**Kick-off: autonomous indoor transport robot with a goods tray**

Joinery and furniture workshops still send people with trolleys to fetch fittings and cartons from the store. They need a mobile robot that makes these trips by itself, on floors where people work. We plan 400 a year.

What it has to do:

- **Load:** 100 kg on the base, including whatever holds the goods. Of this, 80 kg is goods.
- **Driving:** 1.5 m/s laden. It climbs 5% slopes, holds there without power, and crosses 20 mm door sills.
- **Shift:** 10 hours and 20 km on one charge.
- **Room:** no more than 850 mm wide, 1,150 mm long and 800 mm high. It must turn on the spot in a 1.5 m aisle.
- **Mass:** under 95 kg empty, for the lift on the service van.
- **Tray:** people load it standing, so its floor lies at least 500 mm up. Walls of at least 130 mm hold the goods. Loose fittings stay apart from cartons, and cartons slide in from either side through openings at least 300 mm long.
- **People:** ISO 3691-4 applies. It must detect people all round, and stop within 1 m from full speed with a full load.
- **Surroundings:** dry and indoors, IP20.
- **Service:** the tray and its support come off in one piece, so that the base can be opened.

It must work with the chargers that customers already have. These are for 24 V batteries and deliver 29 V at 12 A. The dock touches two contacts on the robot's front centre line, 96 and 145 mm above the floor. The hand charger has a plug 32 mm in diameter.

Processes and suppliers are open.

---

I start with the weight. I allow 85 kg for the robot, so with 80 kg of goods it is 165 kg. A 5% slope asks 165 × 9.81 × 0.05 = 81 N, and rolling at 2% asks another 32 N. On two driven wheels of 125 mm that is 113 × 0.0625 / 2 = 3.5 N m each. For the stop I choose a ramp of 1.7 m/s², which takes 1.5² / (2 × 1.7) = 0.66 m. It needs 165 × 1.7 = 280 N at the floor, or 361 N down the slope. Grip, rather than torque, will be the tight item.

**Turning a long tray in a short aisle**

A tray of 1,018 × 766 mm uses the room well. Two driven wheels steer by their difference in speed, and the axle lies 36 mm behind the middle. The farthest tray corner is then √(545² + 383²) = 666 mm from the turning centre, a circle of 1.33 m. With the driven wheels in line with the rear casters the radius would be √(814² + 383²) = 900 mm, and the aisle would be too narrow. So the drive stays near the middle, with four casters at the corners, on 406 × 610 mm.

Six wheels don't all stay on the floor by themselves. With the rear casters on a 20 mm sill, the chassis at the axle rises by up to 20 × 379 / 610 = 12.4 mm, when the casters are swung forward. Rigid driven wheels would hang in the air. Each therefore sits on a trailing arm of 8 mm steel, 210 mm from pivot to axle, with stops at 5.7° up and 3.5° down. That gives 20.9 mm up and 12.8 mm down.

The spring stands 309 mm behind the pivot. With 3.4 mm wire, a mean diameter of 40.6 mm and eight coils it has about 2.54 N/mm. Pressed from 152 to 78 mm it gives 188 N, or 188 × 309 / 210 = 277 N at the wheel. With the drive unit's own weight, about 315 N reaches the floor. Braking takes some of that away again, because the pull at the floor acts 75 mm below the arms' pivots and lifts the wheels by 75 / 210 of itself. At a friction of 0.6 the pair can then brake with 0.6 × 630 / (1 + 0.6 × 75 / 210) = 311 N. That covers the 280 N on the level, but not the 361 N down the slope. A stiffer spring would grip better, but the two wheels already carry 630 N of the empty robot's 834 N, and the casters must stay down. The bare base, at an estimated 61 kg, weighs only 598 N. It lifts its rear casters and must not be driven without its tray.

**Motors beside the battery**

A motor in line with the axle would lie across the chassis. Motor, brake and encoder are 144 mm long, so from the arm at x = 194 they would reach x = 50 even without a gearbox. The battery needs the middle out to 89. I take a bought worm gearmotor, whose motor lies along the arm above the axle. It gives 0.68 × 15 × 0.78 = 8 N m against the 3.5 N m of the slope, and its 19 N m peak covers the 11.3 N m that the full ramp would ask downhill. Its spring-applied brake holds 0.5 × 15 = 7.5 N m per wheel without power, where the slope asks 2.5.

If both driven wheels carry the whole robot on a sill, each bears 810 N. The wheel's centre lies 37.5 mm outside the first output bearing, and the bearings are 52 mm apart, so that bearing sees 810 × 89.5 / 52 = 1.4 kN. A 6003 stands about 3 kN at rest. The 17 mm shaft bends there with about 64 MPa.

**A straight way down for the load**

The covers are formed ABS, 3 mm thick, and a deck of that sheet can't carry 100 kg. So four 30 mm square steel posts come up through it and end 2 mm above it. They stand exactly over the caster swivels. Each caster's M12 stem screws into its post from below, and the tray's frame is screwed on from above with M10. On a level floor the payload thus goes straight down, and only the casters' trail of 38 mm puts a moment into the chassis. The casters share 1,619 − 630 = 989 N. Even if two of them bore it all, with the goods 60 mm off centre, one would see about 610 N, against a rating of 100 kg.

The chassis is a 4 mm main plate with 2 mm walls above it and a 2 mm channel below. At 400 a year I want no press tools, so these parts are laser-cut and, where needed, bent. They locate each other by tabs and slots, are welded, and then powder coated. The skirts and the top shell are vacuum formed, which asks for draft and round corners. The ultrasonic sensors' holders, at 1,600 a year, justify an injection mould. The one corner guard is printed in nylon.

The tray's frame is 40 × 40 mm aluminium profile, about 4.9 m in all. Steel tube of the same size with 3 mm walls would weigh some 17 kg, about 8 kg more, and would use up the mass margin. The tray is plywood, with a 19 mm floor and 15 mm walls, sawn and routed without tooling. A cross wall closes off the front for loose fittings, and behind it the sides are open.

**Seeing people and stopping**

One 270° scanner leaves a quarter blind, so two stand at opposite corners. They look out at 192 mm height, through the gap between the skirts (top at 180) and the shell (edge at 212). Two cameras and four ultrasonic sensors add some of what a flat scan misses. A safety controller reads scanners, stop buttons and separate speed signals. The motors brake on the ramp, then two contactors in series open and the brakes close.

The controls draw about 60 W, or 600 Wh in ten hours. Driving takes 32 N × 20 km / 0.68 = 260 Wh. A 24 V, 40 Ah pack holds 960 Wh. A relay keeps the battery off the bare dock contacts. The hand charger's own voltage closes its side of that relay, so a flat robot still charges.

Leads to the moving drive units pass grommets near the arm pivots, where they move least. Most of the other long harnesses are tied to a frame above the electronics, with the drive's power leads apart from the signals.

**Putting it together and opening it again**

The welded chassis gets springs and finished drive units from below, then casters. Electronics and battery follow from above and the scanners from their corners, then shell and skirts, and last the frame, stop boxes and tray. Each skirt comes off by itself. For service, a long key reaches the four deck screws through 12 mm holes in tray and upper rails. With the stop plug pulled, the top comes off whole.

**Check against the brief**

- **100 kg on the base, 80 kg of goods: missed together.** Frame, tray and stop boxes come to an estimated 26 kg, so 80 kg of goods puts 106 kg on the base. Within the rating, 74 kg remains. Frame and tray, with load cells and stop buttons, must come down by 6 kg to 20 kg, first by thinner plywood, whose strength has to be worked out. The empty robot's casters then keep only 834 − 630 − 6 × 9.81 = 145 N, so it must be checked that they all stay down.
- **Placing the load:** a full load's centre must lie within 100 mm of the tray's middle lengthwise and 60 mm sideways. The front compartment takes 40 kg at most, and 80 × 100 / 288 = 28 kg when the rest is empty, because its middle lies 288 mm forward, ahead of the front casters' contact with the floor. Load cells between the upper rails and the tray must bar driving above 80 kg of goods, and when weight times distance exceeds that of 80 kg at 100 mm lengthwise or 60 mm sideways, so that a few fittings in front or one carton at the side may still travel. The tray then rests on four points instead of along the rails, so the cells have to be worked out together with the thinner plywood.
- **1.5 m/s:** met by calculation, at 229 rpm of the 233 that 3,500 / 15 gives; slower down slopes.
- **Slope:** met, climbing with 3.5 of 8 N m and holding with 2.5 of 7.5 N m per wheel; the 113 N also stay within the 311 N of grip.
- **Sills:** forward at 0.3 to 0.5 m/s, with a full load's centre not ahead of the middle, is an estimate to be tested. Laden in reverse or at a crawl: missed. The cure is larger casters and driven wheels that take a share of the payload, which means a new chassis. Would the buyer accept ramps at the sills instead?
- **10 h and 20 km:** 860 of 960 Wh, to be tested. A pack aged below 90% no longer holds that, and starts and slopes aren't counted, so a second pack of 7.5 kg in the front bay has to be worked out.
- **Size:** met, 766 × 1,020 × 706 mm with the hook tape on the rear wall, within 850 × 1,150 × 800 mm.
- **Turning:** met, 1.33 m in an aisle of 1.5 m.
- **Mass:** planned at 85 kg; the parts add up to an estimated 87 kg, and with the lighter top and a second pack to 87 − 6 + 7.5 = 88.5 kg, under the 95 kg. To be weighed.
- **Tray:** met, with the floor at 551 mm, walls of 155 mm and side openings of 382 mm, where 500, 130 and 300 mm are asked.
- **Stop within 1 m:** to be tested on the level, and missed down a slope, where nothing safe guards the speed yet. On the level the ramp leaves 0.34 m, or 0.23 s, for the reaction. Down a 5% slope the grip allows only (311 − 81) / 165 = 1.4 m/s², so braking alone would take about 0.8 m from full speed. The computer therefore slows it to 1.2 m/s before each descent: 1.2² / (2 × 1.4) = 0.5 m leaves 0.4 s for the reaction. The safety controller, with a tilt sensor, must stop it if it is faster there; the sensor's place and its lead have to be worked out.
- **ISO 3691-4:** to be assessed, and the detection of people all round is to be tested. A single stop button on the deck would sit 287 mm in from the tray's right edge and be reached through a 100 mm high gap. So two buttons face outward under the tray, 8 mm inside its left and right edges. Their boxes stand on bent brackets of 3 mm aluminium, screwed to the lower rails.
- **Chargers:** the hand charger's 32 mm plug passes between two skirts to its socket, and the 16 A breaker carries its 12 A. Whether its pins fit the socket's two poles and pilot pin isn't shown; the buyer must give their layout. The dock contacts are at 96 and 145 mm, but their faces lie 6 mm behind the skirt's and 94 mm behind the tray's front, so the dock's reach is to be tested. If it falls short, the 16 mm contacts must grow forward. The buyer must also say whether the dock leaves room for the tray above it.
- **IP20:** missed, because the two vents of 16 × 22 mm in the front wheel arches let in a 12.5 mm ball. They need a mesh, and the other gaps have to be tried with the same ball.
- **Top off in one piece:** met, with four screws and one plug; the load cells will add a second plug.

**Still open**

The model that follows doesn't have the load cells, the tilt sensor, the lighter top, the second pack or the vents' mesh yet.

- Its release waits for these five, and then for the tests and the ISO 3691-4 assessment listed above.
- It also waits for the buyer's word on the sills, which may change the chassis, and on the hand charger's pins and the dock.

design.py (build123d, millimetres) builds the pieces and their assembly, and ends with product, the parts list, where each made piece names the folder of its shop programs. Its other words: bodies: what moves as one, the first standing still; joins: how the copies of a body hold; joints: a tree, each at 0 in the pose drawn; stops: copies that meet at the end of a range; couples: gears, screws, belts and cables; rolls: how it runs on the floor; springs: their two ends; order: each copy with the way it comes from, and how far; show: about six seconds of the product at work; along: threaded on before the wire is fixed; carries: the load of its use; yearly: how many are made in a year; spec: the ratings, loads, sizes and flows of such a product; drives: what moves each axis; tools: tool points with their payload; harnesses: wires and cables with their ends, holds and runs, cut to length. Part 1 of 4:

FILE: design.py
"""Indoor transport robot for 100 kg, with a profile frame and a plywood tray on its deck.

x points to the robot's right, y forward and z up; the origin is on the floor under the middle of the body.
"""
import functools
import math
from collections import namedtuple

from build123d import *


SIDES = (1, -1)  # right, left
CORNERS = ((1, 1), (-1, 1), (1, -1), (-1, -1))  # front right, front left, rear right, rear left
UP, DOWN = (0, 0, 1), (0, 0, -1)
ON_FLOOR = (Align.CENTER, Align.CENTER, Align.MIN)
HANGING = (Align.CENTER, Align.CENTER, Align.MAX)
CLEAR = {3: 3.4, 4: 4.5, 5: 5.5, 8: 9, 10: 11, 12: 12.5}  # clearance holes by thread
PITCH = {3: 0.5, 4: 0.7, 5: 0.8, 8: 1.25, 10: 1.5, 12: 1.75}
CLINCH_HOLE = 5.4  # for the M4 clinch nuts that give 2 mm sheet its threads
SHEET, PLATE = 2, 4  # the two usual thicknesses; bends have an inside radius of one thickness
EDGE_BREAK = 0.3  # chamfer on the cut edges that a hand meets, on pieces too long for the tumbler

# Wheels
WHEEL_R, WHEEL_W = 62.5, 32
TRACK, AXLE_Y = 445, -36
POST_X, POST_Y = 203, 305  # casters, load posts and deck threads share these axes
TRAIL, CASTER_H = 38, 150
CASTER_HEX_H = 10  # room for a spanner under the main plate
HUB_R, HUB_BORE, KEY, KEYWAY_DEPTH = 56, 14, 5, 2.3  # bore H7, keyway to DIN 6885
HUB_RIM_R, HUB_DISH = 49, 6  # in the outer face
HUB_L = WHEEL_W - HUB_DISH
HUB_WASHER_T = 3  # it spans the bore under the end screw's 5 N m
TREAD_EDGE_R = 5

# Top shell
HALF_W, HALF_L, CORNER_R = 267, 422, 46
SCANNER_X, SCANNER_Y = 235, 390
SWELL_R, SWELL_ANGLE, SWELL_BLEND = 55, 7, 700  # the shell swells round each scanner
SHELL_Z, SHOULDER_Z, DECK_Z = 212, 314, 352
DECK_W, DECK_L, DECK_R, DECK_DRAFT = 460, 760, 12, 8
SHOULDER_R, COVE_R, DECK_EDGE_R = 7, 20, 6
WALL, SHELL_SHEET, SHELL_DRAFT = 3, 4.7, 3  # formed covers are drawn with their mean wall
DECK_WINDOWS = ((-155, 275, 54, 36), (-174, 140, 38, 54))  # x, y, width, length
DECK_SOCKETS = {"Stop socket": (-167, 275), "Supply socket": (-141, 275), "Ethernet socket": (-168, 153), "USB socket": (-168, 127)}
WINDOW_R, POST_PLAY = 2.5, 1
POST_PROUD = 2  # a deck that keeps the whole sheet's thickness still lies under the posts' tops, so the frame bears on metal only
SHELL_TOP = DECK_Z - POST_PROUD

# Skirts: each lies with x along it, y as the height above the floor, and z outward from its rim
SKIRT_X, SKIRT_Y, SKIRT_DEPTH, SKIRT_DRAFT = 231, 386, 35, 3
LEDGE_Z, BAND_Z = 180, 146
SKIRT_CORNER_R, SKIRT_EDGE_R = 8, 5
Skirt = namedtuple("Skirt", "start end apron_start apron_end bottom arch_start arch_end")
SIDE_SKIRT = Skirt(-338, 366, -194, 156, 58, 45, 68)
END_SKIRT = Skirt(-213, 183, -100, 100, 51, 58, 58)
WHEEL_NOTCH = (216, 21)  # in the side skirt's lower return
DIFFUSER_T, DIFFUSER_TOP, DIFFUSER_LIP, DIFFUSER_BACK, DIFFUSER_INSET = 2, SHELL_Z - 2, 33, 3, 4  # it slides out under the shell with its skirt
LED_Z, LED_INSET, LED_T, LED_SOCKET_H = 198, 60, 2.5, 6
SIDE_LIGHT_SOCKETS = (-225, 88)  # along the strip: one meets a window on the right, the other on the left
BOND = 0.2  # glue under the diffusers and brackets, which takes up the scatter of the formed wall
GUARD_R, GUARD_TOP = 52, 184
GUARD_SCREWS = ((214, 348), (194, 368))
CLIP_W, CLIP_T, CLIP_REACH, CLIP_SCREW = 30, 3, 16, 8  # from the skirt's rim inward
SIDE_CLIP_Y, END_CLIP_X = 230, 134
STAY_Y, STAY_W, STAY_DROP, STAY_PITCH = 85, 80, 60, 56  # ahead of the drive wheels
TONGUE_W, TONGUE_REACH, APRON_SCREW_X, APRON_SCREW = 164, 18, 70, 10  # the tub's floor reaches into each end skirt, from its rim outward
APRON_HOLE, APRON_SWELL = 4.8, 0.15  # the formed wall is that much thicker toward its rim

# Front sensors and charging contacts
CAMERA_X, CAMERA_Z, CAMERA_SUNK = 61, 115, 17
CAMERA_TOE, CAMERA_RISE, CAMERA_LEAN = 18, 12, 16
POCKET_ENDS, POCKET_DRAFT, POCKET_BLEND = ((27, 26), (-29, 19)), 20, 8  # place along the camera, radius
CAMERA_WINDOWS = ((19, 42), (-24, 32))  # place along the camera, length
CAMERA_WINDOW_W = 13
CAMERA_L, CAMERA_W, CAMERA_PITCH, CAMERA_PLUG = 90, 25, 45, 35
CONTACT_W, CONTACT_H, CONTACT_T, CONTACT_Z = 30, 20, 16, (96, 145)
CONTACT_THREAD_L, TAPPING_PILOT, BLOCK_PILOT_L = 9, 2.8, 14
BLOCK_W, BLOCK_L, BLOCK_TOP, BLOCK_Y, BLOCK_SEAT, BLOCK_PITCH = 30, 40, 161, 401, 2, 12
CONTACT_POST_D, CONTACT_POST_PLAY, CONTACT_FLANGE_D, CONTACT_FLANGE_T = 10, 0.1, 14, 3
CONTACT_POST_L, LOCK_WASHER_T = BLOCK_L - BLOCK_SEAT, 1.2
SONAR_Z, SONAR_H, SONAR_SCREW_Y, SONAR_PITCH, SONAR_WALL = 95, 70, 363, 52, 2.5
SONAR_PLAN = ((95, 345), (105, 346), (117, 364), (99, 380), (95, 380.5))
SONAR_L, SONAR_W, SONAR_T = 44, 18, 7
TUB_VENT = (312, 78, 16, 22)  # in each front wheel arch: y, z, length, height

# Chassis
PLATE_Z = CASTER_H + PLATE  # top of the main plate
PLATE_W, PLATE_L, EAR_R = 460, 770, 50
TUB_W, TUB_Z = 190, 55
TUB_FLOOR = TUB_Z + SHEET
BAY_W, BAY_L, BAY_Y = 182, 264, 153
WELL_W, WELL_L = TUB_W - 2 * SHEET, BAY_L + 4  # between the walls under the rear bay
BULKHEAD_Y = (BAY_Y + (WELL_L + SHEET) / 2, *(s * (WELL_L + SHEET) / 2 - BAY_Y for s in SIDES))
POST, COLLAR, SHELL_PAD = 30, 44, 2
POST_SPIGOT_D, POST_SPIGOT_L = 17, 3
COLLAR_TOP = SHELL_TOP - WALL - SHELL_PAD
HORN_W, HORN_TOP = 12, COLLAR_TOP - PLATE  # the walls' ends rise beside each post, and its collar lies on them
TAB_L, TAB_PLAY, TAB_SHORT = 20, 0.2, 0.5  # each sheet stands in slots for welding; its tabs end short of the far face
SIDE_TABS, CROSS_TABS, TUB_TABS, BULKHEAD_TABS = (-230, 0, 230), (-150, 0, 150), (-301, 0, 301), (-50, 50)
WALL_TOP = 280
SIDE_WINDOWS = ((-225, 110), (-90, 110))  # y, length
CROSS_WINDOWS = ((-120, 90), (0, 100), (120, 90))
WINDOW_Z, WINDOW_H = 207, 66
LOOM_X, LOOM_BAR, LOOM_T, LOOM_SCREW_Y, RUNG_Y = 104, 14, 6, 318, 140
MOTOR_GROMMET, ENCODER_GROMMET, SPEED_GROMMET, BRAKE_GROMMET = (114, 194), (140, 212), (114, 228), (114, 164)
GROMMET_HOLE = 22  # the plugs pass these holes
FRONT_NOTCH_Y, REAR_WAY = 318, (0, -340, 90, 36)
SPEAKER_Y, SPEAKER_PITCH, SPEAKER_H = -338, 84, 32
SWITCH_AT, SWITCH_H, SWITCH_POLES = (-142, -334), 26, 22
SERVICE_AT, SERVICE_Z, BUTTON_AT = (-203, -357), 190, (25, 6)  # the charge socket looks out midway between two skirts, where a plug of 32 passes
PANEL_Z, PANEL_SCREW_Z, PANEL_SCREW_Y = 344, 264, (122, 268)
PANEL_THREAD, CHARGE_THREAD, SWITCH_THREAD = 16, 20, 22
SOCKET_H, SOCKET_TAIL, SERVICE_TAIL, STOP_PLUG_L, LATCH_H, CHARGE_CAP_L = 6, 17, 16, 42, 16, 28

# Suspension and drive
ARM_X, ARM_T, ARM_L, PIVOT_Z = 198, 8, 210, 75
PIVOT_Y = AXLE_Y + ARM_L
BUMP, DROOP = 21, 13
BUMP_SWING, DROOP_SWING = (round(math.degrees(math.asin(travel / ARM_L)), 1) for travel in (BUMP, DROOP))
PIN_D, PIN_PLAY, PIN_BORE, PIVOT_BOLT, PIVOT_BOLT_L, PIVOT_WASHER_T = 16, 0.03, 10.2, 10, 70, 2
BUSH_D, BUSH_L, BUSH_FLANGE_D, BUSH_FLANGE, BUSH_TIGHT = 18, 12, 24, 1, 0.08
BOSS_D, LUG_GAP, END_PLAY = 26, 42, 0.3  # the hollow pin fills the gap, and its bolt, at 35 N m, clamps both lugs on its ends
BOSS_L = LUG_GAP - 2 * BUSH_FLANGE - END_PLAY
LUG_TAB, LUG_HOLE = 24, 10.3
SPRING_Y, SEAT_Z, SEAT_T, SEAT_R, SEAT_FORK = -135, 72, 6, 25, 9
# 2.5 N/mm and 188 N as fitted: a wheel bears 315 N on the level, 255 N when it has dropped 11.2, and the empty robot's casters stay down
SPRING_D, SPRING_WIRE, SPRING_COILS, SPRING_FREE = 44, 3.4, 8, 152
SPRING_FITTED = CASTER_H - SEAT_Z
ROD_D, ROD_SHOULDER_D, ROD_SPIGOT_D, ROD_SPIGOT_L, ROD_THREAD_L = 14, 33, 12, 3, 18
SEAT_HOLE = ROD_D + 8  # the seat's arc takes 1.9 of the 4 round the rod
RUBBER_D, RUBBER_T, RUBBER_DRAFT, STOP_WASHER_D, STOP_WASHER_T = 36, 6, 0.1, 30, 1.5
STOP_LEVER = PIVOT_Y - SPRING_Y + SEAT_HOLE / 2  # the buffers meet their stops behind the rod
ROD_BOTTOM = SEAT_Z - SEAT_T - RUBBER_T - round(STOP_LEVER * math.sin(math.radians(DROOP_SWING)), 1)
ROD_SHOULDER = SEAT_Z + RUBBER_T + round(STOP_LEVER * math.sin(math.radians(BUMP_SWING)), 1)
FLANGE_X = ARM_X - ARM_T / 2
SPIGOT_D, FLANGE_PCD = 36, 52
GEAR_RATIO, GEAR_CENTRES, GEARBOX_W, MOTOR_Y, MOTOR_L, MOTOR_D = 15, 30, 70, 42, 100, 60
BRAKE_D, BRAKE_L, ENCODER_D, ENCODER_L = 46, 28, 40, 16
MOTOR_END = MOTOR_Y + MOTOR_L
BRAKE_END = MOTOR_END + BRAKE_L
LEVER_AT, LEVER_L, LEVER_W, LEVER_T, LEVER_HUB, LEVER_THROW = BRAKE_END - 4, 46, 8, 3, (16, 28), 40
SHOULDER = TRACK / 2 - WHEEL_W / 2 - FLANGE_X  # from the gearbox's face to the hub

# Scanners, head down
SCANNER_Z, SCANNER_H, SCANNER_R, SCANNER_W, SCANNER_BACK = 156, 152, 46, 102, 56
SCANNER_SCREWS = [(across, z) for across in (-26, 26) for z in (222, 262)]
FOOT_SCREWS, FOOT_DOWELS, FOOT_JACKS = ((-75, 3), (-75, -28), (-115, -28)), ((-94, 4), (-94, -29)), ((-75, -12.5), (-113, -15))
DOWEL_D, DOWEL_L, DOWEL_HOLE, JACK_L = 4, 8, 4.1, 8
SCANNER_PLUG_Z, SCANNER_PLUGS = 296, (6, 32)

# Battery and electronics
BATTERY_W, BATTERY_L, BATTERY_H = 178, 260, 93
PAD_L, PAD_W, PAD_T, PAD_PITCH = 140, 18, 6, 70  # foam, drawn free: the straps squeeze it to 4
WALL_PAD_L, WALL_PAD_T = 50, 4.5  # in a gap of 4 each presses with 30 N, so that 130 N on the handle lifts the battery out
STRAP_X, STRAP_PITCH = 45, 284
SHELF_Y, SHELF_W, SHELF_L, SHELF_PITCH = 152, 190, 298, (170, 284)
SHELF_Z = PLATE_Z + SHEET
BOARD_W, BOARD_L, BOARD_T, BOARD_Y, BOARD_PITCH, STANDOFF_H = 160, 100, 1.6, 72, (150, 90), 8
BOARD_Z = PLATE_Z + STANDOFF_H
DIN_X, DIN_START, DIN_END, DIN_H, DIN_SCREWS = -147, -298, 168, 7.5, (-290, -87, 160)  # rail 35 x 7.5 to EN 60715
DRIVER_Y, BRAKE_Y, CONVERTER_AT = 172, 256, (148, -185)
COMPUTER_Y, ROUTER_Y, WALL_UNIT_Z, WALL_UNIT_PITCH = 222, 62, 205, 75
SOCKET_ROOM = {  # what each plug's nose needs in its socket: along the row, across, deep
    "ferrule": (6, 6, 8), "pluggable 3.81 2": (9, 11.4, 6), "pluggable 3.81 3": (12.8, 11.4, 6), "pluggable 3.81 4": (16.6, 11.4, 6),
    "pluggable 3.81 5": (20.4, 11.4, 6), "pluggable 3.81 6": (24.2, 11.4, 6), "pluggable 3.81 8": (31.8, 11.4, 6), "pluggable 5.08 2": (10.6, 15.4, 8),
    "Micro-Fit 2x4": (13.3, 7.3, 6), "Micro-Fit 2x3": (10.3, 7.3, 6), "JST PH 4": (10.2, 4.9, 4.5), "JST XH 2": (7.8, 6.1, 5), "JST XH 3": (10.3, 6.1, 5), "JST XH 4": (12.8, 6.1, 5),
    "MR60": (19.4, 8.4, 8), "XT60": (14, 6.6, 8), "SB50": (33, 7, 15), "USB-A": (12.5, 5.1, 12), "USB-C": (8.9, 3.2, 6.5), "RJ45": (11.9, 6.9, 13), "barrel": (6, 6, 9.5)}
Unit = namedtuple("Unit", "length width height ports")  # ports on the top: name: (x, y, plug)
THROUGH = {"outer": (-31, 0, "ferrule"), "inner": (31, 0, "ferrule")}
BREAKER = Unit(84, 18, 46, THROUGH)
BUS_BLOCK = Unit(84, 27, 44, {name: (x, 0, "ferrule") for name, x in zip("abcd", (-31, -10, 10, 31))})
LATCH_RELAY = Unit(84, 36, 50, {**THROUGH, "coil": (0, 0, "pluggable 3.81 4")})
CHARGE_RELAY = Unit(84, 36, 50, {"socket": (-26, -8, "MR60"), "dock": (0, -8, "XT60"), "plus": (31, 0, "ferrule"), "minus": (-8, 10, "ferrule"),
                                 "control": (-30, 9, "Micro-Fit 2x3"), "socket live": (4, 10, "ferrule"), "close socket": (20, 10, "ferrule")})
CONTACTOR = Unit(84, 45, 66, {**THROUGH, "coil": (0, 0, "pluggable 3.81 4")})
SAFETY = Unit(96, 90, 84, {"first": (-24, -34, "pluggable 3.81 4"), "second": (24, -34, "pluggable 3.81 4"), "rear": (-24, -11, "pluggable 3.81 8"),
                           "supply": (24, -11, "pluggable 3.81 2"), "front": (-24, 11, "pluggable 3.81 8"), "brake": (24, 11, "pluggable 3.81 4"),
                           "stop": (-24, 34, "pluggable 3.81 6"), "drive": (24, 34, "pluggable 3.81 5")})
MONITOR = Unit(96, 45, 40, {"charge": (-30, -6, "Micro-Fit 2x3"), "lan": (24, -6, "RJ45"), "left": (-24, 13, "Micro-Fit 2x3"), "right": (24, 13, "Micro-Fit 2x3")})
DRIVER = Unit(124, 80, 26, {"plus": (-50, -30, "ferrule"), "minus": (-34, -30, "ferrule"), "can": (40, -30, "JST XH 3"), "safety": (-12, 10, "Micro-Fit 2x3"),
                            "right motor": (45, 0, "MR60"), "left motor": (-45, 0, "MR60"), "right encoder": (48, 28, "Micro-Fit 2x4"), "left encoder": (-48, 28, "Micro-Fit 2x4")})
BRAKE_RELAY = Unit(110, 50, 32, {"coil": (0, -10, "JST XH 4"), "right": (38, -10, "JST XH 2"), "left": (-38, -10, "JST XH 2")})
CONVERTER = Unit(160, 98, 38, {"in": (68, 25, "pluggable 5.08 2"), "out": (-68, 25, "pluggable 5.08 2")})
COMPUTER = Unit(115, 48, 111, {"supply": (-44, -11, "barrel"), "lan": (-44, 11, "RJ45"),
                               **{f"usb{n + 1}": (-14 + 28 * (n // 2), 11 - 22 * (n % 2), "USB-A") for n in range(6)}})
ROUTER = Unit(113, 28, 89, {"supply": (-42, 0, "barrel"), **{f"lan{n + 1}": (-18 + 20 * n, 0, "RJ45") for n in range(4)}})
EAR = 7  # from a case's end to the screws in its flange
DIN_ROW = {"Charge relay-1": (CHARGE_RELAY, -264), "Charge breaker-1": (BREAKER, -236), "Main breaker-1": (BREAKER, -217), "Plus block-1": (BUS_BLOCK, -193),
           "Minus block-1": (BUS_BLOCK, -165), "Control breaker-1": (BREAKER, -142), "Latching relay-1": (LATCH_RELAY, -114),
           "Contactor-1": (CONTACTOR, -56), "Contactor-2": (CONTACTOR, -10), "Safety controller-1": (SAFETY, 60), "Speed monitor-1": (MONITOR, 127.5)}
END_CLAMP, END_CLAMP_PITCH = Unit(46, 8.5, 27, {}), 16
ROW_ENDS = {"Charge relay-1": -1, "Latching relay-1": 1, "Contactor-1": -1, "Speed monitor-1": 1}  # the side on which an end clamp stands

# Top module
PROFILE, SLOT, SLOT_LIP, SLOT_DEPTH, CORE_BORE = 40, 8.2, 4.5, 12.2, 6.8  # profile 40 x 40, slot 8, two faces closed
SLOT_EDGE_R = 0.5  # at the slots' mouths
FRAME_L, UPRIGHT_L = 760, 100
CROSS_L, FRAME_Y = 2 * POST_X - PROFILE, (FRAME_L - PROFILE) / 2
LOWER_Z = DECK_Z + PROFILE / 2
UPPER_Z = LOWER_Z + PROFILE + UPRIGHT_L
TRAY_Z = UPPER_Z + PROFILE / 2
SCREW_SEAT = 13  # depth of the counterbores in the rails
ANGLE_LEG, ANGLE_W, ANGLE_T, ANGLE_HOLE = 38, 28, 5, 24
TRAY_W, TRAY_L, FLOOR_T, BOARD_WALL, TRAY_H = 766, 1018, 19, 15, 155
SHORT_SIDE_L, LONG_SIDE_L = 180, 426
TRAY_FLOOR_Z = TRAY_Z + FLOOR_T
TRAY_SIDE_X, TRAY_END_Y = (TRAY_W - BOARD_WALL) / 2, (TRAY_L - BOARD_WALL) / 2
SHORT_SIDE_Y = -(TRAY_L / 2 - BOARD_WALL - SHORT_SIDE_L / 2)
LONG_SIDE_Y = TRAY_L / 2 - BOARD_WALL - LONG_SIDE_L / 2
DIVIDER_Y = LONG_SIDE_Y - (LONG_SIDE_L - BOARD_WALL) / 2
TRAY_BOLTS = [(sx * POST_X, sy * 250) for sx, sy in CORNERS]
KEY_HOLE = 12  # through tray and upper rail over each deck screw: the top module comes off whole
CROSS_SCREWS, SHORT_SCREWS, LONG_SCREWS = (-290, 0, 290), (-50, 50), (-150, 150)  # along each wall, from below
WOOD_SCREW_D, WOOD_SCREW_L, WOOD_PILOT, WOOD_CLEAR = 3.5, 40, 2.4, 4
NAIL_D, NAIL_L, NAIL_PILOT, NAIL_HEIGHTS, CORNER_SCREW_H = 1.6, 30, 1.3, (38, 132), 106
STOP_BOX_AT, GLAND_L, GLAND_Z, LID_WELL = (67, 48), 20, 16, 4  # outward from a lower rail's middle, and up from its top
STOP_BOX_L, STOP_BOX_W, STOP_BASE_H, STOP_BOX_H, STOP_BUTTON_X, STOP_BOX_PITCH, STOP_STROKE = 126, 80, 30, 68, 22, 90, 4
STOP_PLATE_T, STOP_PLATE_W, STOP_PLATE_H, STOP_PLATE_PITCH = 3, 110, 80, 60  # the buttons end 8 inside the tray's edges
BOX_SCREW_HOLE, BOX_SCREW_SINK, TRAY_BOLT_SINK = 4.2, 6.75, 18  # for ISO 10642 heads


def facing(at, out, across=None):
    """A place whose z points along out, and whose x along across."""
    return Location(Plane(origin=at, z_dir=out, x_dir=across))


def spot(place, x=0, y=0, z=0):
    """A point of a placed piece, in the robot's frame."""
    return [round(v, 3) for v in (place * Pos(x, y, z)).position]


def way(place, x=0, y=0, z=0):
    """A direction of a placed piece, in the robot's frame."""
    return [round(v, 5) for v in (place * Pos(x, y, z)).position - place.position]


def grid(pitch, y=0):
    return [(sx * pitch[0] / 2, y + sy * pitch[1] / 2) for sx, sy in CORNERS]


# Where the pieces stand
TURNS = (Rot(0, 0, 0), Rot(0, 0, 180))  # covers and scanners repeat after half a turn
SIDE_SKIRTS = [turn * facing((SKIRT_X, 0, 0), (1, 0, 0), (0, 1, 0)) for turn in TURNS]
END_SKIRTS = [turn * facing((0, -SKIRT_Y, 0), (0, -1, 0), (1, 0, 0)) for turn in TURNS]  # rear, front
CLIPS = ([turn * Pos(SKIRT_X, s * SIDE_CLIP_Y, PLATE_Z) for turn in TURNS for s in SIDES]
         + [turn * Pos(s * END_CLIP_X, -SKIRT_Y, PLATE_Z) * Rot(0, 0, -90) for turn in TURNS for s in SIDES])
STAYS = [Pos(0, STAY_Y, 0) * turn * Pos(SKIRT_X, 0, PLATE_Z) for turn in TURNS]
SKIRT_SCREWS = ([clip * facing((-CLIP_SCREW, 0, -PLATE), DOWN) for clip in CLIPS]  # from below, so that each skirt comes off by itself
                + [stay * facing((-CLIP_SCREW, s * STAY_PITCH / 2, -PLATE), DOWN) for stay in STAYS for s in SIDES])
APRON_SCREWS = grid((2 * APRON_SCREW_X, 2 * (SKIRT_Y + APRON_SCREW)))
APRON_SEAT_Z = END_SKIRT.bottom - APRON_SWELL + (APRON_SCREW - 4) * math.tan(math.radians(SKIRT_DRAFT))  # where a screw's head meets the drafted return
POCKETS = [Pos(s * CAMERA_X, CAMERA_Z, SKIRT_DEPTH) * Rot(0, 0, 90 - s * CAMERA_LEAN) for s in SIDES]  # on the front skirt
FACETS = [Pos(s * CAMERA_X, CAMERA_Z, SKIRT_DEPTH - CAMERA_SUNK) * Rot(0, -s * CAMERA_TOE, 0) * Rot(-CAMERA_RISE, 0, 0) * Rot(0, 0, 90 - s * CAMERA_LEAN) for s in SIDES]
CAMERAS = [END_SKIRTS[1] * facet * Pos(0, 0, -WALL - 1 - CAMERA_W) for facet in FACETS]  # left, right
CAMERA_HEIGHT = CAMERAS[0].position.Z - TUB_FLOOR
CAMERA_BRACKETS = [Pos(*spot(camera)[:2], TUB_FLOOR) * Rot(0, 0, 90 - s * CAMERA_TOE) for s, camera in zip(SIDES, CAMERAS)]
CAMERA_FEET = ((-8, -8), (-8, 8))
BLOCK_FEET = (BLOCK_Y - BLOCK_L + 6, BLOCK_Y - BLOCK_L + 6 + BLOCK_PITCH)
SONAR_HOLDERS = [Pos(0, 0, SONAR_Z) * turn for turn in (Rot(0, 0, 0), Rot(0, 180, 0), Rot(180, 0, 0), Rot(0, 0, 180))]
SONAR_FACE = facing((Vector(SONAR_PLAN[2]) + Vector(SONAR_PLAN[3])) / 2, (Vector(SONAR_PLAN[3]) - Vector(SONAR_PLAN[2])).cross(Vector(UP)), UP)
SONARS = [holder * SONAR_FACE for holder in SONAR_HOLDERS]
SONAR_SCREWS = [holder * facing((TUB_W / 2 - SHEET, SONAR_SCREW_Y, s * SONAR_PITCH / 2), (-1, 0, 0)) for holder in SONAR_HOLDERS for s in SIDES]
SCANNERS = [turn * Pos(SCANNER_X, -SCANNER_Y, 0) * Rot(0, 0, -45) for turn in TURNS]  # rear right, front left
SCANNER_FOOT_SCREWS, SCANNER_DOWELS, SCANNER_JACKS = ([scanner * Pos(x, y, PLATE_Z + PLATE) for scanner in SCANNERS for x, y in places]
                                                      for places in (FOOT_SCREWS, FOOT_DOWELS, FOOT_JACKS))
CONTACT_POSTS = [facing((0, BLOCK_Y - BLOCK_L, z), (0, -1, 0), (1, 0, 0)) for z in CONTACT_Z]
SERVICE_PANEL = facing((*SERVICE_AT, SERVICE_Z), (-1, -1, 0), (1, -1, 0))
SWITCH = Pos(*SWITCH_AT, PLATE_Z)
CASTERS = [Pos(sx * POST_X, sy * POST_Y, CASTER_H) * Rot(0, 0, -90) for sx, sy in CORNERS]
CASTER_WHEELS = [facing((sx * POST_X, sy * POST_Y - TRAIL, WHEEL_R), (1, 0, 0)) for sx, sy in CORNERS]
OUTPUTS = [facing((s * FLANGE_X, AXLE_Y, WHEEL_R), (s, 0, 0), UP) for s in SIDES]
MOTORS = [facing((s * (FLANGE_X - GEARBOX_W / 2), AXLE_Y, WHEEL_R + GEAR_CENTRES), (0, 1, 0), UP) for s in SIDES]
BRAKE_LEVERS = [motor * Pos(0, 0, LEVER_AT) * Rot(0, 0, s * LEVER_THROW / 2) for s, motor in zip(SIDES, MOTORS)]
WHEELS = [output * Pos(0, 0, SHOULDER + WHEEL_W / 2) for output in OUTPUTS]
PIVOTS = [facing((s * ARM_X, PIVOT_Y, PIVOT_Z), (s, 0, 0), UP) for s in SIDES]
FLANGE_HOLES = grid((FLANGE_PCD / math.sqrt(2),) * 2)
BATTERY = Pos(0, -BAY_Y, PLATE_Z - BATTERY_H)
FLOOR_PADS = [Pos(0, (k - 1.5) * PAD_PITCH - BAY_Y, TUB_FLOOR) for k in range(4)]
WALL_PADS = [facing((x * WELL_W / 2, y * WELL_L / 2 - BAY_Y, CASTER_H - 2 - PAD_W / 2), (-x, -y, 0), (y, x, 0)) for x, y in ((1, 0), (-1, 0), (0, 1), (0, -1))]
UNITS = {**{name: (unit, Pos(DIN_X, y, PLATE_Z + DIN_H)) for name, (unit, y) in DIN_ROW.items()},
         "Motor controller-1": (DRIVER, Pos(0, DRIVER_Y, SHELF_Z)), "Brake relay-1": (BRAKE_RELAY, Pos(0, BRAKE_Y, SHELF_Z)),
         "Converter-1": (CONVERTER, Pos(*CONVERTER_AT, PLATE_Z) * Rot(0, 0, 90)),
         "Computer-1": (COMPUTER, Pos(POST_X - (SHEET + COMPUTER.width) / 2, COMPUTER_Y, PLATE_Z + 4) * Rot(0, 0, 90)),
         "Router-1": (ROUTER, Pos(POST_X - (SHEET + ROUTER.width) / 2, ROUTER_Y, PLATE_Z + 4) * Rot(0, 0, 90)),
         "Battery-1": (Unit(BATTERY_W, BATTERY_L, BATTERY_H, {"power": (0, -60, "SB50"), "can": (0, 90, "JST XH 3")}), BATTERY)}
END_CLAMPS = [UNITS[name][1] * Pos(0, s * (UNITS[name][0].width + END_CLAMP.width) / 2, 0) for name, s in ROW_ENDS.items()]
CASE_SCREWS = [UNITS[name][1] * Pos(x, y, SHEET) for name in ("Motor controller-1", "Brake relay-1", "Converter-1")
               for x, y in grid((UNITS[name][0].length + 2 * EAR, UNITS[name][0].width - 20))]
STRAP_SCREWS = grid((2 * STRAP_X, STRAP_PITCH), -BAY_Y)
LOOM_SCREWS = grid((2 * LOOM_X, 2 * LOOM_SCREW_Y))
CLINCH_NUTS = ([screw * facing((0, 0, -2 * SHEET), DOWN) for screw in CASE_SCREWS[:8]] + [facing((x, y, WALL_TOP - SHEET), DOWN) for x, y in LOOM_SCREWS]
               + [bracket * Pos(*foot, SHEET) for bracket in CAMERA_BRACKETS for foot in CAMERA_FEET]
               + [facing((1.5 * SHEET - POST_X, y, PANEL_SCREW_Z), (1, 0, 0)) for y in PANEL_SCREW_Y] + [Pos(x, y, TUB_FLOOR) for x, y in APRON_SCREWS])
ANGLES = [Pos(sx * CROSS_L / 2, sy * (FRAME_Y - PROFILE / 2), z) * Rot(0, 0, turn) for z in (LOWER_Z, UPPER_Z) for (sx, sy), turn in zip(CORNERS, (180, 270, 90, 0))]
ANGLE_SEATS = [angle * seat for angle in ANGLES for seat in (facing((ANGLE_HOLE, 0, 0), (0, 1, 0), (1, 0, 0)), facing((0, ANGLE_HOLE, 0), (1, 0, 0), (0, 1, 0)))]
STOP_PLATES = [turn * Pos(POST_X, 0, DECK_Z + PROFILE) for turn in TURNS]  # right, left
STOP_SEATS = [plate * Pos(0, s * STOP_PLATE_PITCH / 2, 0) * Rot(0, 0, 90) for plate in STOP_PLATES for s in SIDES]
TRAY_SEATS = [Pos(x, y, TRAY_Z) * Rot(0, 0, 90) for x, y in TRAY_BOLTS]
STOP_BOXES = [plate * facing((STOP_BOX_AT[0], 0, STOP_BOX_AT[1]), (1, 0, 0), (0, 1, 0)) for plate in STOP_PLATES]
END_WALLS = [facing((0, s * TRAY_END_Y, TRAY_FLOOR_Z), (0, s, 0), (-s, 0, 0)) for s in SIDES]
DIVIDER = facing((0, DIVIDER_Y, TRAY_FLOOR_Z), (0, -1, 0), (1, 0, 0))
SHORT_SIDES = [facing((s * TRAY_SIDE_X, SHORT_SIDE_Y, TRAY_FLOOR_Z), (1, 0, 0), (0, 1, 0)) for s in SIDES]
LONG_SIDES = [facing((s * TRAY_SIDE_X, LONG_SIDE_Y, TRAY_FLOOR_Z), (1, 0, 0), (0, 1, 0)) for s in SIDES]
WOOD_SCREWS = [spot(wall, x)[:2] for walls, row in (([*END_WALLS, DIVIDER], CROSS_SCREWS), (SHORT_SIDES, SHORT_SCREWS), (LONG_SIDES, LONG_SCREWS)) for wall in walls for x in row]
NAILS = ([facing((sx * TRAY_SIDE_X, sy * TRAY_L / 2, TRAY_FLOOR_Z + z), (0, sy, 0)) for sx, sy in CORNERS for z in NAIL_HEIGHTS]
         + [facing((s * TRAY_W / 2, DIVIDER_Y, TRAY_FLOOR_Z + z), (s, 0, 0)) for s in SIDES for z in NAIL_HEIGHTS])
CORNER_SCREWS = [facing((sx * TRAY_SIDE_X, sy * TRAY_L / 2, TRAY_FLOOR_Z + CORNER_SCREW_H), (0, sy, 0)) for sx, sy in CORNERS]
LID_SCREWS = grid((STOP_BOX_L - 18, STOP_BOX_W - 18))


# ---------------------------------------------------------------- shared sketches

def rounded(corners):
    """A polygon through (x, y) or (x, y, radius) corners."""
    with BuildSketch() as outline:
        Polygon(*[corner[:2] for corner in corners], align=None)
        for x, y, radius in (corner for corner in corners if len(corner) == 3):
            fillet(outline.vertices().sort_by_distance((x, y, 0))[0], radius)
    return outline.sketch


def bent(points, thickness=SHEET):
    """The section of a bent sheet on the XZ plane, from the corners of its middle line."""
    with BuildSketch(Plane.XZ) as section:
        with BuildLine():
            FilletPolyline(*points, radius=1.5 * thickness)
        trace(line_width=thickness)
    return section.sketch


def turned(points):
    """A solid of revolution about z, from (radius, z) or (radius, z, fillet) corners."""
    with BuildPart() as piece:
        revolve(Plane.XZ * rounded(points), Axis.Z)
    return piece.part


def ring(outer, inner, height):
    with BuildPart() as piece:
        Cylinder(outer / 2, height, align=ON_FLOOR)
        Hole(inner / 2)
    return piece.part


# ---------------------------------------------------------------- covers

def shell_body(inset=0):
    """The top shell as a solid; with an inset, the room inside it."""
    lean, width, length, swell = math.radians(SWELL_ANGLE), HALF_W - inset, HALF_L - inset, SWELL_R - inset
    tip = swell / (math.cos(lean) - math.sin(lean))
    run = (swell - (width - SCANNER_X) * math.cos(lean)) / math.sin(lean)
    half = [(SCANNER_X - run, -length, SWELL_BLEND + inset), (SCANNER_X + tip, -SCANNER_Y - tip, swell),
            (width, run - SCANNER_Y, SWELL_BLEND + inset), (width, length, CORNER_R - inset)]
    rise = SHELL_TOP - SHOULDER_Z
    spread = (rise + inset) * math.tan(math.radians(DECK_DRAFT)) - inset
    with BuildPart() as body:
        extrude(Pos(0, 0, SHELL_Z) * rounded(half + [(-x, -y, r) for x, y, r in half]), SHOULDER_Z - SHELL_Z - inset, taper=SHELL_DRAFT)
        fillet(body.edges().group_by(Axis.Z)[-1], SHOULDER_R - 0.75 * inset)
        with BuildSketch(Plane.XY.offset(SHOULDER_Z - inset)):
            RectangleRounded(DECK_W + 2 * spread, DECK_L + 2 * spread, DECK_R + spread)
        extrude(amount=rise, taper=DECK_DRAFT)
        shoulder = body.faces().filter_by(Plane.XY).sort_by(Axis.Z)[1]
        fillet(shoulder.inner_wires()[0].edges(), COVE_R + inset)
        fillet(body.edges().group_by(Axis.Z)[-1], DECK_EDGE_R - 0.75 * inset)
    return body.part


def deck_openings():
    with BuildSketch() as openings:
        with GridLocations(2 * POST_X, 2 * POST_Y, 2, 2):
            RectangleRounded(POST + 2 * POST_PLAY, POST + 2 * POST_PLAY, WINDOW_R)
        for x, y, width, length in DECK_WINDOWS:
            with Locations((x, y)):
                RectangleRounded(width, length, WINDOW_R)
    return openings.sketch


def make_top_shell():
    with BuildPart() as shell:
        add(shell_body())
        add(shell_body(WALL), mode=Mode.SUBTRACT)
        extrude(Pos(0, 0, SHELL_TOP) * deck_openings(), -WALL - 1, mode=Mode.SUBTRACT)
    return shell.part


def skirt_body(skirt, inset=0, pockets=False):
    """A skirt as a solid: a band over the casters and an apron between them; with an inset, the room inside it."""
    top, band, bottom, corner = LEDGE_Z - inset, BAND_Z + inset, skirt.bottom + inset, SKIRT_CORNER_R - inset
    start, end, apron_start, apron_end = skirt.start + inset, skirt.end - inset, skirt.apron_start + inset, skirt.apron_end - inset
    outline = rounded([(start, top, corner), (start, band, corner), (apron_start, band, skirt.arch_start + inset), (apron_start, bottom, corner),
                       (apron_end, bottom, corner), (apron_end, band, skirt.arch_end + inset), (end, band, corner), (end, top, corner)])
    with BuildPart() as body:
        extrude(outline, SKIRT_DEPTH - inset, taper=SKIRT_DRAFT)
        fillet(body.edges().group_by(Axis.Z)[-1], SKIRT_EDGE_R - inset)
        if pockets:
            add([camera_pocket(mouth, facet, inset) for mouth, facet in zip(POCKETS, FACETS)], mode=Mode.SUBTRACT)
            face = body.faces().filter_by(Plane.XY).sort_by(Axis.Z)[-1]
            fillet([edge for wire in face.inner_wires() for edge in wire.edges()], POCKET_BLEND - inset)
    return body.part


def camera_pocket(mouth, facet, grown):
    """The scoop in the front skirt, wider at the top, whose slanted floor lies square to a camera."""
    wider = grown / math.cos(math.radians(POCKET_DRAFT))
    (top, wide), (foot, narrow) = ((place, radius + wider) for place, radius in POCKET_ENDS)
    flare = math.asin((wide - narrow) / (top - foot))
    flank = lambda place, radius, s: (place - radius * math.sin(flare), s * radius * math.cos(flare))
    floor = Plane(facet).offset(-grown)
    with BuildPart() as pocket:
        with BuildSketch(Plane(mouth)):
            with BuildLine():
                ThreePointArc(flank(top, wide, -1), (top + wide, 0), flank(top, wide, 1))
                Line(flank(top, wide, 1), flank(foot, narrow, 1))
                ThreePointArc(flank(foot, narrow, 1), (foot - narrow, 0), flank(foot, narrow, -1))
                Line(flank(foot, narrow, -1), flank(top, wide, -1))
            make_face()
        extrude(amount=-SKIRT_DEPTH, taper=POCKET_DRAFT)
        split(bisect_by=floor)
        fillet(pocket.faces().filter_by(floor)[0].edges(), 2 + grown)
    return pocket.part


def make_side_skirt():
    with BuildPart() as skirt:
        add(skirt_body(SIDE_SKIRT))
        add(skirt_body(SIDE_SKIRT, WALL), mode=Mode.SUBTRACT)
        with Locations((0, SIDE_SKIRT.bottom, 0)):
            Box(WHEEL_NOTCH[0], 4 * WALL, WHEEL_NOTCH[1], align=ON_FLOOR, mode=Mode.SUBTRACT)
    return skirt.part


def apron_holes():
    """For the two screws that hold an end skirt's lower return to the tub"""
    return [facing((s * APRON_SCREW_X, END_SKIRT.bottom, APRON_SCREW), (0, -1, 0)) for s in SIDES]


def make_rear_skirt():
    with BuildPart() as skirt:
        add(skirt_body(END_SKIRT))
        add(skirt_body(END_SKIRT, WALL), mode=Mode.SUBTRACT)
        with Locations(*apron_holes()):
            Hole(APRON_HOLE / 2, WALL + 1)
    return skirt.part


def camera_windows():
    with BuildSketch() as windows:
        for facet in FACETS:
            along = way(facet, x=1)
            for place, length in CAMERA_WINDOWS:
                with Locations(tuple(spot(facet, place)[:2])):
                    SlotOverall(length, CAMERA_WINDOW_W, rotation=math.degrees(math.atan2(along[1], along[0])))
    return windows.sketch


def contact_windows():
    with BuildSketch() as windows:
        with Locations(*[(0, z) for z in CONTACT_Z]):
            RectangleRounded(CONTACT_W + 4, CONTACT_H + 4, WINDOW_R)
    return windows.sketch


def make_front_skirt():
    with BuildPart() as skirt:
        add(skirt_body(END_SKIRT, pockets=True))
        add(skirt_body(END_SKIRT, WALL, pockets=True), mode=Mode.SUBTRACT)
        extrude(camera_windows(), SKIRT_DEPTH, mode=Mode.SUBTRACT)
        extrude(contact_windows(), SKIRT_DEPTH, mode=Mode.SUBTRACT)
        with Locations(*apron_holes()):
            Hole(APRON_HOLE / 2, WALL + 1)
    return skirt.part


def diffuser_section():
    """(height, outward): a lip that lies on the skirt's ledge, and a back that stands behind the scan line."""
    drop = math.tan(math.radians(SKIRT_DRAFT))
    lip, heel = LEDGE_Z + BOND - DIFFUSER_LIP * drop, LEDGE_Z + BOND + DIFFUSER_BACK * drop
    return [(lip, DIFFUSER_LIP), (heel, -DIFFUSER_BACK), (DIFFUSER_TOP, -DIFFUSER_BACK), (DIFFUSER_TOP, DIFFUSER_T - DIFFUSER_BACK),
            (heel + DIFFUSER_T, DIFFUSER_T - DIFFUSER_BACK, 1.5), (lip + DIFFUSER_T, DIFFUSER_LIP, 1)]


def diffuser(skirt):
    with BuildPart() as strip:
        extrude(Plane.YZ.offset(skirt.start) * rounded(diffuser_section()), skirt.end - skirt.start, dir=(1, 0, 0))
        split(bisect_by=Plane((skirt.start + DIFFUSER_INSET, 0, DIFFUSER_LIP), z_dir=(1, 0, 1)))
        split(bisect_by=Plane((skirt.end - DIFFUSER_INSET, 0, DIFFUSER_LIP), z_dir=(-1, 0, 1)))
    return strip.part


def make_side_diffuser():
    return diffuser(SIDE_SKIRT)


def make_end_diffuser():
    return diffuser(END_SKIRT)


def make_light_strip(skirt, sockets):
    with BuildPart() as strip:
        with Locations(((skirt.start + skirt.end) / 2, LED_Z, -DIFFUSER_BACK)):
            Box(skirt.end - skirt.start - 2 * LED_INSET, 10, LED_T, align=HANGING)
        with Locations(*[(x, LED_Z, -DIFFUSER_BACK - LED_T - LED_SOCKET_H) for x in sockets]):
            Box(12, 6.7, LED_SOCKET_H, align=ON_FLOOR)
            Box(*SOCKET_ROOM["JST PH 4"], align=ON_FLOOR, mode=Mode.SUBTRACT)
    return strip.part


def make_corner_guard():
    x, y = HALF_W - GUARD_R, SKIRT_Y + SKIRT_DEPTH - GUARD_R  # centre of the corner
    with BuildPart() as guard:
        with Locations((x, y, BAND_Z + 2)):
            add(turned([(GUARD_R - WALL, 0), (GUARD_R, 0), (GUARD_R, GUARD_TOP - BAND_Z - 2, 3), (GUARD_R - WALL - 2, GUARD_TOP - BAND_Z - 2),
                        (GUARD_R - WALL - 2, GUARD_TOP - BAND_Z - 2 - WALL), (GUARD_R - WALL, GUARD_TOP - BAND_Z - 4 - WALL)]))
        split(bisect_by=Plane((x, y, 0), z_dir=(1, 0, 0)))
        split(bisect_by=Plane((x, y, 0), z_dir=(0, 1, 0)))
        with BuildSketch(Plane.XY.offset(GUARD_TOP)):
            with BuildLine():
                reach, back = GUARD_R - WALL - 1, SKIRT_DEPTH
                FilletPolyline((x, y + reach), (x - back, y + reach - back), (x - back, y - back), (x + reach - back, y - back), (x + reach, y), radius=20)
                RadiusArc((x + reach, y), (x, y + reach), -reach)
            make_face()
        extrude(amount=-WALL, dir=UP)
        with Locations(*[(*at, PLATE_Z) for at in GUARD_SCREWS]):
            Cylinder(7, GUARD_TOP - PLATE_Z - 1, align=ON_FLOOR)
            Cylinder(TAPPING_PILOT / 2, 12, align=ON_FLOOR, mode=Mode.SUBTRACT)
    return guard.part


def skirt_bracket(width, tip, holes):
    """An angle that is bonded inside a skirt, lies on the main plate and is tapped M4"""
    face = SKIRT_DEPTH - WALL - (BOND + CLIP_T) / 2
    with BuildPart() as bracket:
        extrude(bent([(-CLIP_REACH, CLIP_T / 2), (face, CLIP_T / 2), (face, tip)], CLIP_T), width / 2, both=True)
        with Locations(*[(-CLIP_SCREW, y, 0) for y in holes]):
            Hole(2)
    return bracket.part


def make_skirt_angle():
    return skirt_bracket(CLIP_W, 18, [0])


def make_skirt_stay():
    return skirt_bracket(STAY_W, -STAY_DROP, [-STAY_PITCH / 2, STAY_PITCH / 2])


# ---------------------------------------------------------------- welded chassis

def in_plan(places):
    return [tuple(spot(place)[:2]) for place in places]


def plate_holes():
    """The main plate's round holes by diameter; those of 4 and 5 are tapped."""
    return {POST_SPIGOT_D + TAB_PLAY: grid((2 * POST_X, 2 * POST_Y)), ROD_SPIGOT_D + TAB_PLAY: [(s * ARM_X, SPRING_Y) for s in SIDES], SWITCH_THREAD + 0.4: [SWITCH_AT],
            GROMMET_HOLE: [(s * x, y) for x, y in (MOTOR_GROMMET, ENCODER_GROMMET, SPEED_GROMMET, BRAKE_GROMMET) for s in SIDES],
            4.2: GUARD_SCREWS, CLEAR[4] + 0.3: in_plan(SKIRT_SCREWS), DOWEL_HOLE: in_plan(SCANNER_DOWELS), 5: in_plan(SCANNER_FOOT_SCREWS),
            4: in_plan(CASE_SCREWS[8:]) + grid(SHELF_PITCH, SHELF_Y) + STRAP_SCREWS + [(DIN_X, y) for y in DIN_SCREWS]}


def plate_slots():
    """The slots are as wide as the plate is thick, so they stand aside by turns, and each guides one face of a thin sheet's tab."""
    aside = (PLATE - SHEET) / 2
    return ([Pos(s * (POST_X + (-1) ** k * aside), y) * Rot(0, 0, 90) for s in SIDES for k, y in enumerate(SIDE_TABS)]
            + [Pos(x, s * (POST_Y + (-1) ** k * aside)) for s in SIDES for k, x in enumerate(CROSS_TABS)]
            + [Pos(s * ((TUB_W - SHEET) / 2 + aside), y) * Rot(0, 0, 90) for s in SIDES for y in TUB_TABS]
            + [Pos(*SERVICE_AT) * Rot(0, 0, -45) * Pos(0, PLATE / 2)])


def make_main_plate():
    with BuildPart() as plate:
        with BuildSketch() as plan:
            RectangleRounded(PLATE_W, PLATE_L, 20)
            with Locations((SCANNER_X, -SCANNER_Y), (-SCANNER_X, SCANNER_Y)):  # ears that guard the scanners from below
                Circle(EAR_R)
            with Locations((0, PLATE_L / 2)):
                RectangleRounded(BAY_W + 36, PLATE_L - 2 * FRONT_NOTCH_Y, 8, mode=Mode.SUBTRACT)  # room for the cameras and their cables
            with Locations((0, BLOCK_Y - BLOCK_L)):  # a forked tongue takes the dock's push off the contact block
                Rectangle(BLOCK_W + 4, BLOCK_Y - BLOCK_L - FRONT_NOTCH_Y, align=(Align.CENTER, Align.MAX))
                RectangleRounded(CONTACT_FLANGE_D + 6, 32, 4, mode=Mode.SUBTRACT)
            with Locations((0, BAY_Y), (0, -BAY_Y)):
                RectangleRounded(BAY_W, BAY_L, 6, mode=Mode.SUBTRACT)
            with Locations(REAR_WAY[:2]):
                SlotOverall(*REAR_WAY[2:], mode=Mode.SUBTRACT)
            with Locations(*[(s * ARM_X + k * (LUG_GAP + PLATE) / 2, PIVOT_Y) for s, k in CORNERS]):
                Rectangle(PLATE + TAB_PLAY, LUG_TAB + TAB_PLAY, mode=Mode.SUBTRACT)
            with Locations(*plate_slots()):
                Rectangle(TAB_L + TAB_PLAY, PLATE + TAB_PLAY, mode=Mode.SUBTRACT)
            for diameter, places in plate_holes().items():
                with Locations(*places):
                    Circle(diameter / 2, mode=Mode.SUBTRACT)
        extrude(plan.sketch, PLATE)
    return plate.part


def make_tub():
    side, height = (TUB_W - SHEET) / 2, CASTER_H - TUB_Z
    with BuildPart() as tub:
        extrude(bent([(-side, height), (-side, SHEET / 2), (side, SHEET / 2), (side, height)]), PLATE_L / 2, both=True)
        with BuildSketch():
            RectangleRounded(TONGUE_W, 2 * (SKIRT_Y + TONGUE_REACH), 4)
        extrude(amount=SHEET)
        with Locations(*[(s * side, y, height) for s in SIDES for y in TUB_TABS]):
            Box(SHEET, TAB_L, PLATE - TAB_SHORT, align=ON_FLOOR)
        with BuildSketch():
            with Locations(*[(x, y) for x in BULKHEAD_TABS for y in BULKHEAD_Y]):
                Rectangle(TAB_L + TAB_PLAY, SHEET + TAB_PLAY)
            with Locations(*APRON_SCREWS):
                Circle(CLINCH_HOLE / 2)
            feet = [tuple(spot(bracket, *foot)[:2]) for bracket in CAMERA_BRACKETS for foot in CAMERA_FEET]
            with Locations(*feet, *[(0, y) for y in BLOCK_FEET], *[(s * SPEAKER_PITCH / 2, SPEAKER_Y) for s in SIDES]):
                Circle(CLEAR[4] / 2)
            with Locations((0, SPEAKER_Y)), GridLocations(9, 0, 5, 1):  # the loudspeaker's grille
                SlotOverall(40, 4, rotation=90)
            with Locations((0, BAY_Y)), GridLocations(0, 24, 1, 8):  # air for the electronics
                SlotOverall(110, 5)
        extrude(amount=SHEET, mode=Mode.SUBTRACT)
        with BuildSketch(Plane.YZ):
            with Locations((0, SONAR_Z - TUB_Z)):
                with GridLocations(2 * SONAR_SCREW_Y, SONAR_PITCH, 2, 2):
                    Circle(2)
                with GridLocations(2 * SONAR_SCREW_Y, 0, 2, 1):
                    Circle(15)
            with Locations((PLATE_L / 2, height)):  # room for the cameras' heads
                RectangleRounded(PLATE_L - 2 * FRONT_NOTCH_Y, 44, 4)
            with Locations((TUB_VENT[0], TUB_VENT[1] - TUB_Z)):
                RectangleRounded(*TUB_VENT[2:], 1)
        extrude(amount=TUB_W, both=True, mode=Mode.SUBTRACT)
    return tub.part


def make_bulkhead():
    half, height = TUB_W / 2 - SHEET - 0.1, CASTER_H - TUB_FLOOR
    with BuildPart() as bulkhead:
        extrude(rounded([(-half, 0, 4), (half, 0, 4), (half, height), (-half, height)]), SHEET / 2, both=True)
        with Locations(*[(x, 0) for x in BULKHEAD_TABS]):
            Box(TAB_L, 2 * (SHEET - TAB_SHORT), SHEET)
        with Locations((0, height / 2)), GridLocations(80, 0, 2, 1):
            Hole(24)
    return bulkhead.part

def side_wall(holes):
    with BuildPart() as wall:
        with BuildSketch():
            with Locations((0, (PLATE_Z + WALL_TOP) / 2)):
                Rectangle(2 * POST_Y - POST, WALL_TOP - PLATE_Z)
            with Locations((0, (PLATE_Z + HORN_TOP) / 2)), GridLocations(2 * POST_Y - POST - HORN_W, 0, 2, 1):
                Rectangle(HORN_W, HORN_TOP - PLATE_Z)
            with Locations(*[(y, PLATE_Z) for y in SIDE_TABS]):
                Rectangle(TAB_L, 2 * (PLATE - TAB_SHORT))
            for y, length in SIDE_WINDOWS:
                with Locations((y, WINDOW_Z)):
                    RectangleRounded(length, WINDOW_H, 12, mode=Mode.SUBTRACT)
            with Locations(*holes):
                Circle(CLEAR[4] / 2, mode=Mode.SUBTRACT)
        extrude(amount=SHEET / 2, both=True)
    return wall.part


def make_side_wall():
    """Both walls carry the holes for computer, router and connector panel."""
    return side_wall([(y + s * WALL_UNIT_PITCH / 2, WALL_UNIT_Z) for y in (COMPUTER_Y, ROUTER_Y) for s in SIDES] + [(y, PANEL_SCREW_Z) for y in PANEL_SCREW_Y])


def make_cross_wall():
    """x is the height above the main plate; the flange on top carries the loom frame."""
    height, width, flange = WALL_TOP - PLATE_Z, 2 * POST_X - POST, 2 * LOOM_X + 20
    with BuildPart() as wall:
        extrude(bent([(0, SHEET / 2), (height - SHEET / 2, SHEET / 2), (height - SHEET / 2, 23)]), flange / 2, both=True)
        with BuildSketch():
            Rectangle(height - 8, width, align=(Align.MIN, Align.CENTER))
            with GridLocations(0, width - HORN_W, 1, 2):
                Rectangle(HORN_TOP - PLATE_Z, HORN_W, align=(Align.MIN, Align.CENTER))
            with Locations(*[(0, y) for y in CROSS_TABS]):
                Rectangle(2 * (PLATE - TAB_SHORT), TAB_L)
        extrude(amount=SHEET)
        with BuildSketch():
            for y, length in CROSS_WINDOWS:
                with Locations((WINDOW_Z - PLATE_Z, y)):
                    RectangleRounded(WINDOW_H, length, 12)
        extrude(amount=SHEET, mode=Mode.SUBTRACT)
        with Locations(*[facing((height, s * LOOM_X, LOOM_SCREW_Y - POST_Y + SHEET / 2), (1, 0, 0)) for s in SIDES]):
            Hole(CLINCH_HOLE / 2, SHEET)
    return wall.part


POST_THREADS = {"caster": (12, 28), "deck": (10, 26)}  # thread, depth
POST_SEAT_D = 18  # the conical seat round each deck thread


def make_load_post():
    with BuildPart() as post:
        Box(POST, POST, DECK_Z - PLATE_Z, align=ON_FLOOR)
        thread, depth = POST_THREADS["caster"]
        with Locations((0, 0, -POST_SPIGOT_L)):
            Cylinder(POST_SPIGOT_D / 2, POST_SPIGOT_L, align=ON_FLOOR)
            chamfer(post.edges().group_by(Axis.Z)[0], 0.5)
            Cylinder(thread / 2, depth, align=ON_FLOOR, mode=Mode.SUBTRACT)
            Cylinder((thread - PITCH[thread]) / 2, depth + 6, align=ON_FLOOR, mode=Mode.SUBTRACT)
        thread, depth = POST_THREADS["deck"]
        with Locations((0, 0, DECK_Z - PLATE_Z)):
            CounterSinkHole(thread / 2, POST_SEAT_D / 2, depth, 90)
            Hole((thread - PITCH[thread]) / 2, depth + 6)
    return post.part


def square_ring(thickness):
    with BuildPart() as collar:
        with BuildSketch():
            RectangleRounded(COLLAR, COLLAR, 5)
            Rectangle(POST + 0.4, POST + 0.4, mode=Mode.SUBTRACT)
        extrude(amount=thickness)
    return collar.part


def make_post_collar():
    return square_ring(PLATE)


def make_shell_pad():
    return square_ring(SHELL_PAD)


def make_pivot_lug():
    top = CASTER_H - PIVOT_Z
    with BuildPart() as lug:
        with BuildSketch():
            add(rounded([(-14, -15, 12), (14, -15, 12), (24, top), (-24, top)]))
            with Locations((0, top)):
                Rectangle(LUG_TAB, 2 * (PLATE - TAB_SHORT))
            Circle(LUG_HOLE / 2, mode=Mode.SUBTRACT)
        extrude(amount=PLATE / 2, both=True)
    return lug.part


def make_stop_rod():
    """It guides the spring; its shoulder is the bump stop, and the washer on its end the droop stop."""
    shoulder, top = ROD_SHOULDER - ROD_BOTTOM, CASTER_H - ROD_BOTTOM
    end = top + ROD_SPIGOT_L
    with BuildPart() as rod:
        add(turned([(0, 0), (ROD_D / 2 - 0.8, 0), (ROD_D / 2, 0.8), (ROD_D / 2, shoulder), (ROD_SHOULDER_D / 2 - 0.3, shoulder), (ROD_SHOULDER_D / 2, shoulder + 0.3),
                    (ROD_SHOULDER_D / 2, top), (ROD_SPIGOT_D / 2, top), (ROD_SPIGOT_D / 2, end - 0.5), (ROD_SPIGOT_D / 2 - 0.5, end), (0, end)]))
        Cylinder(4, ROD_THREAD_L, align=ON_FLOOR, mode=Mode.SUBTRACT)
        Cylinder(3.4, ROD_THREAD_L + 4, align=ON_FLOOR, mode=Mode.SUBTRACT)
    return rod.part


def make_service_panel():
    low = PLATE_Z - SERVICE_Z
    with BuildPart() as panel:
        extrude(rounded([(-19, low), (37.5, low), (37.5, 19, 6), (-19, 19, 6)]), -PLATE)
        with Locations((0, low)):
            Box(TAB_L, 2 * (PLATE - TAB_SHORT), PLATE, align=HANGING)
        for at, thread in (((0, 0), CHARGE_THREAD), (BUTTON_AT, PANEL_THREAD)):
            with Locations(at):
                Hole(thread / 2 + 0.15)
    return panel.part


# ---------------------------------------------------------------- suspension and drive wheels

def make_swing_arm():
    """x points forward from the axle, y up"""
    rise, ledge, tail, nose = PIVOT_Z - WHEEL_R, SEAT_Z - SEAT_T - WHEEL_R, SPRING_Y - AXLE_Y + SEAT_R, BOSS_D / 2 + ARM_T
    with BuildPart() as arm:
        extrude(rounded([(tail, ledge), (tail - 5, ledge), (tail - 5, -12, 6), (-24, -33, 20), (26, -33, 20), (64, -11, 40), (ARM_L + nose, rise - nose, 18),
                         (ARM_L + nose, rise + nose, 18), (-30, rise + nose, 10), (tail, ledge + SEAT_T + 5, 2)]), ARM_T / 2, both=True)
        Hole(SPIGOT_D / 2 + 0.1)
        with Locations(*FLANGE_HOLES):
            Hole(CLEAR[5] / 2)
        with Locations((ARM_L, rise)):
            Hole(BOSS_D / 2 + 0.1)
    return arm.part


def make_pivot_boss():
    with BuildPart() as boss:
        Cylinder(BOSS_D / 2, BOSS_L)
        Hole(BUSH_D / 2)  # H7 for the two bushes
        chamfer(boss.edges().filter_by(GeomType.CIRCLE), 0.5)
    return boss.part


def make_spring_seat():
    """Its fork straddles the arm's tail, and it lies on the tail's ledge"""
    with BuildPart() as seat:
        with BuildSketch():
            Circle(SEAT_R)
            Rectangle(ARM_T + 20, SEAT_R + SEAT_FORK, align=(Align.CENTER, Align.MIN))
            with Locations((0, SEAT_R)):
                Rectangle(ARM_T + TAB_PLAY, SEAT_FORK, align=(Align.CENTER, Align.MIN), mode=Mode.SUBTRACT)
        extrude(amount=SEAT_T)
        Hole(SEAT_HOLE / 2)
    return seat.part


def make_stop_rubber():
    """A buffer of polyurethane, 90 Shore A; the upper one centres the spring. It is drafted from its middle, so either face may lie on the seat"""
    outer, inner, half = RUBBER_D / 2, SEAT_HOLE / 2, RUBBER_T / 2
    return turned([(inner + RUBBER_DRAFT, 0), (outer - RUBBER_DRAFT, 0), (outer, half), (outer - RUBBER_DRAFT, RUBBER_T), (inner + RUBBER_DRAFT, RUBBER_T), (inner, half)])


def make_spring():
    return ring(SPRING_D, SPRING_D - 2 * SPRING_WIRE, SPRING_FITTED)


def make_pivot_pin():
    with BuildPart() as pin:
        Cylinder((PIN_D - PIN_PLAY) / 2, LUG_GAP)
        chamfer(pin.edges().filter_by(GeomType.CIRCLE), 0.3)
        Hole(PIN_BORE / 2)
    return pin.part


def make_pivot_bush():
    bore, seat, end = PIN_D / 2 + 0.02, (BUSH_D + BUSH_TIGHT) / 2, BUSH_FLANGE - BUSH_L
    return turned([(bore, end), (seat - 0.4, end), (seat, end + 0.8), (seat, 0), (BUSH_FLANGE_D / 2, 0), (BUSH_FLANGE_D / 2, BUSH_FLANGE), (bore, BUSH_FLANGE)])
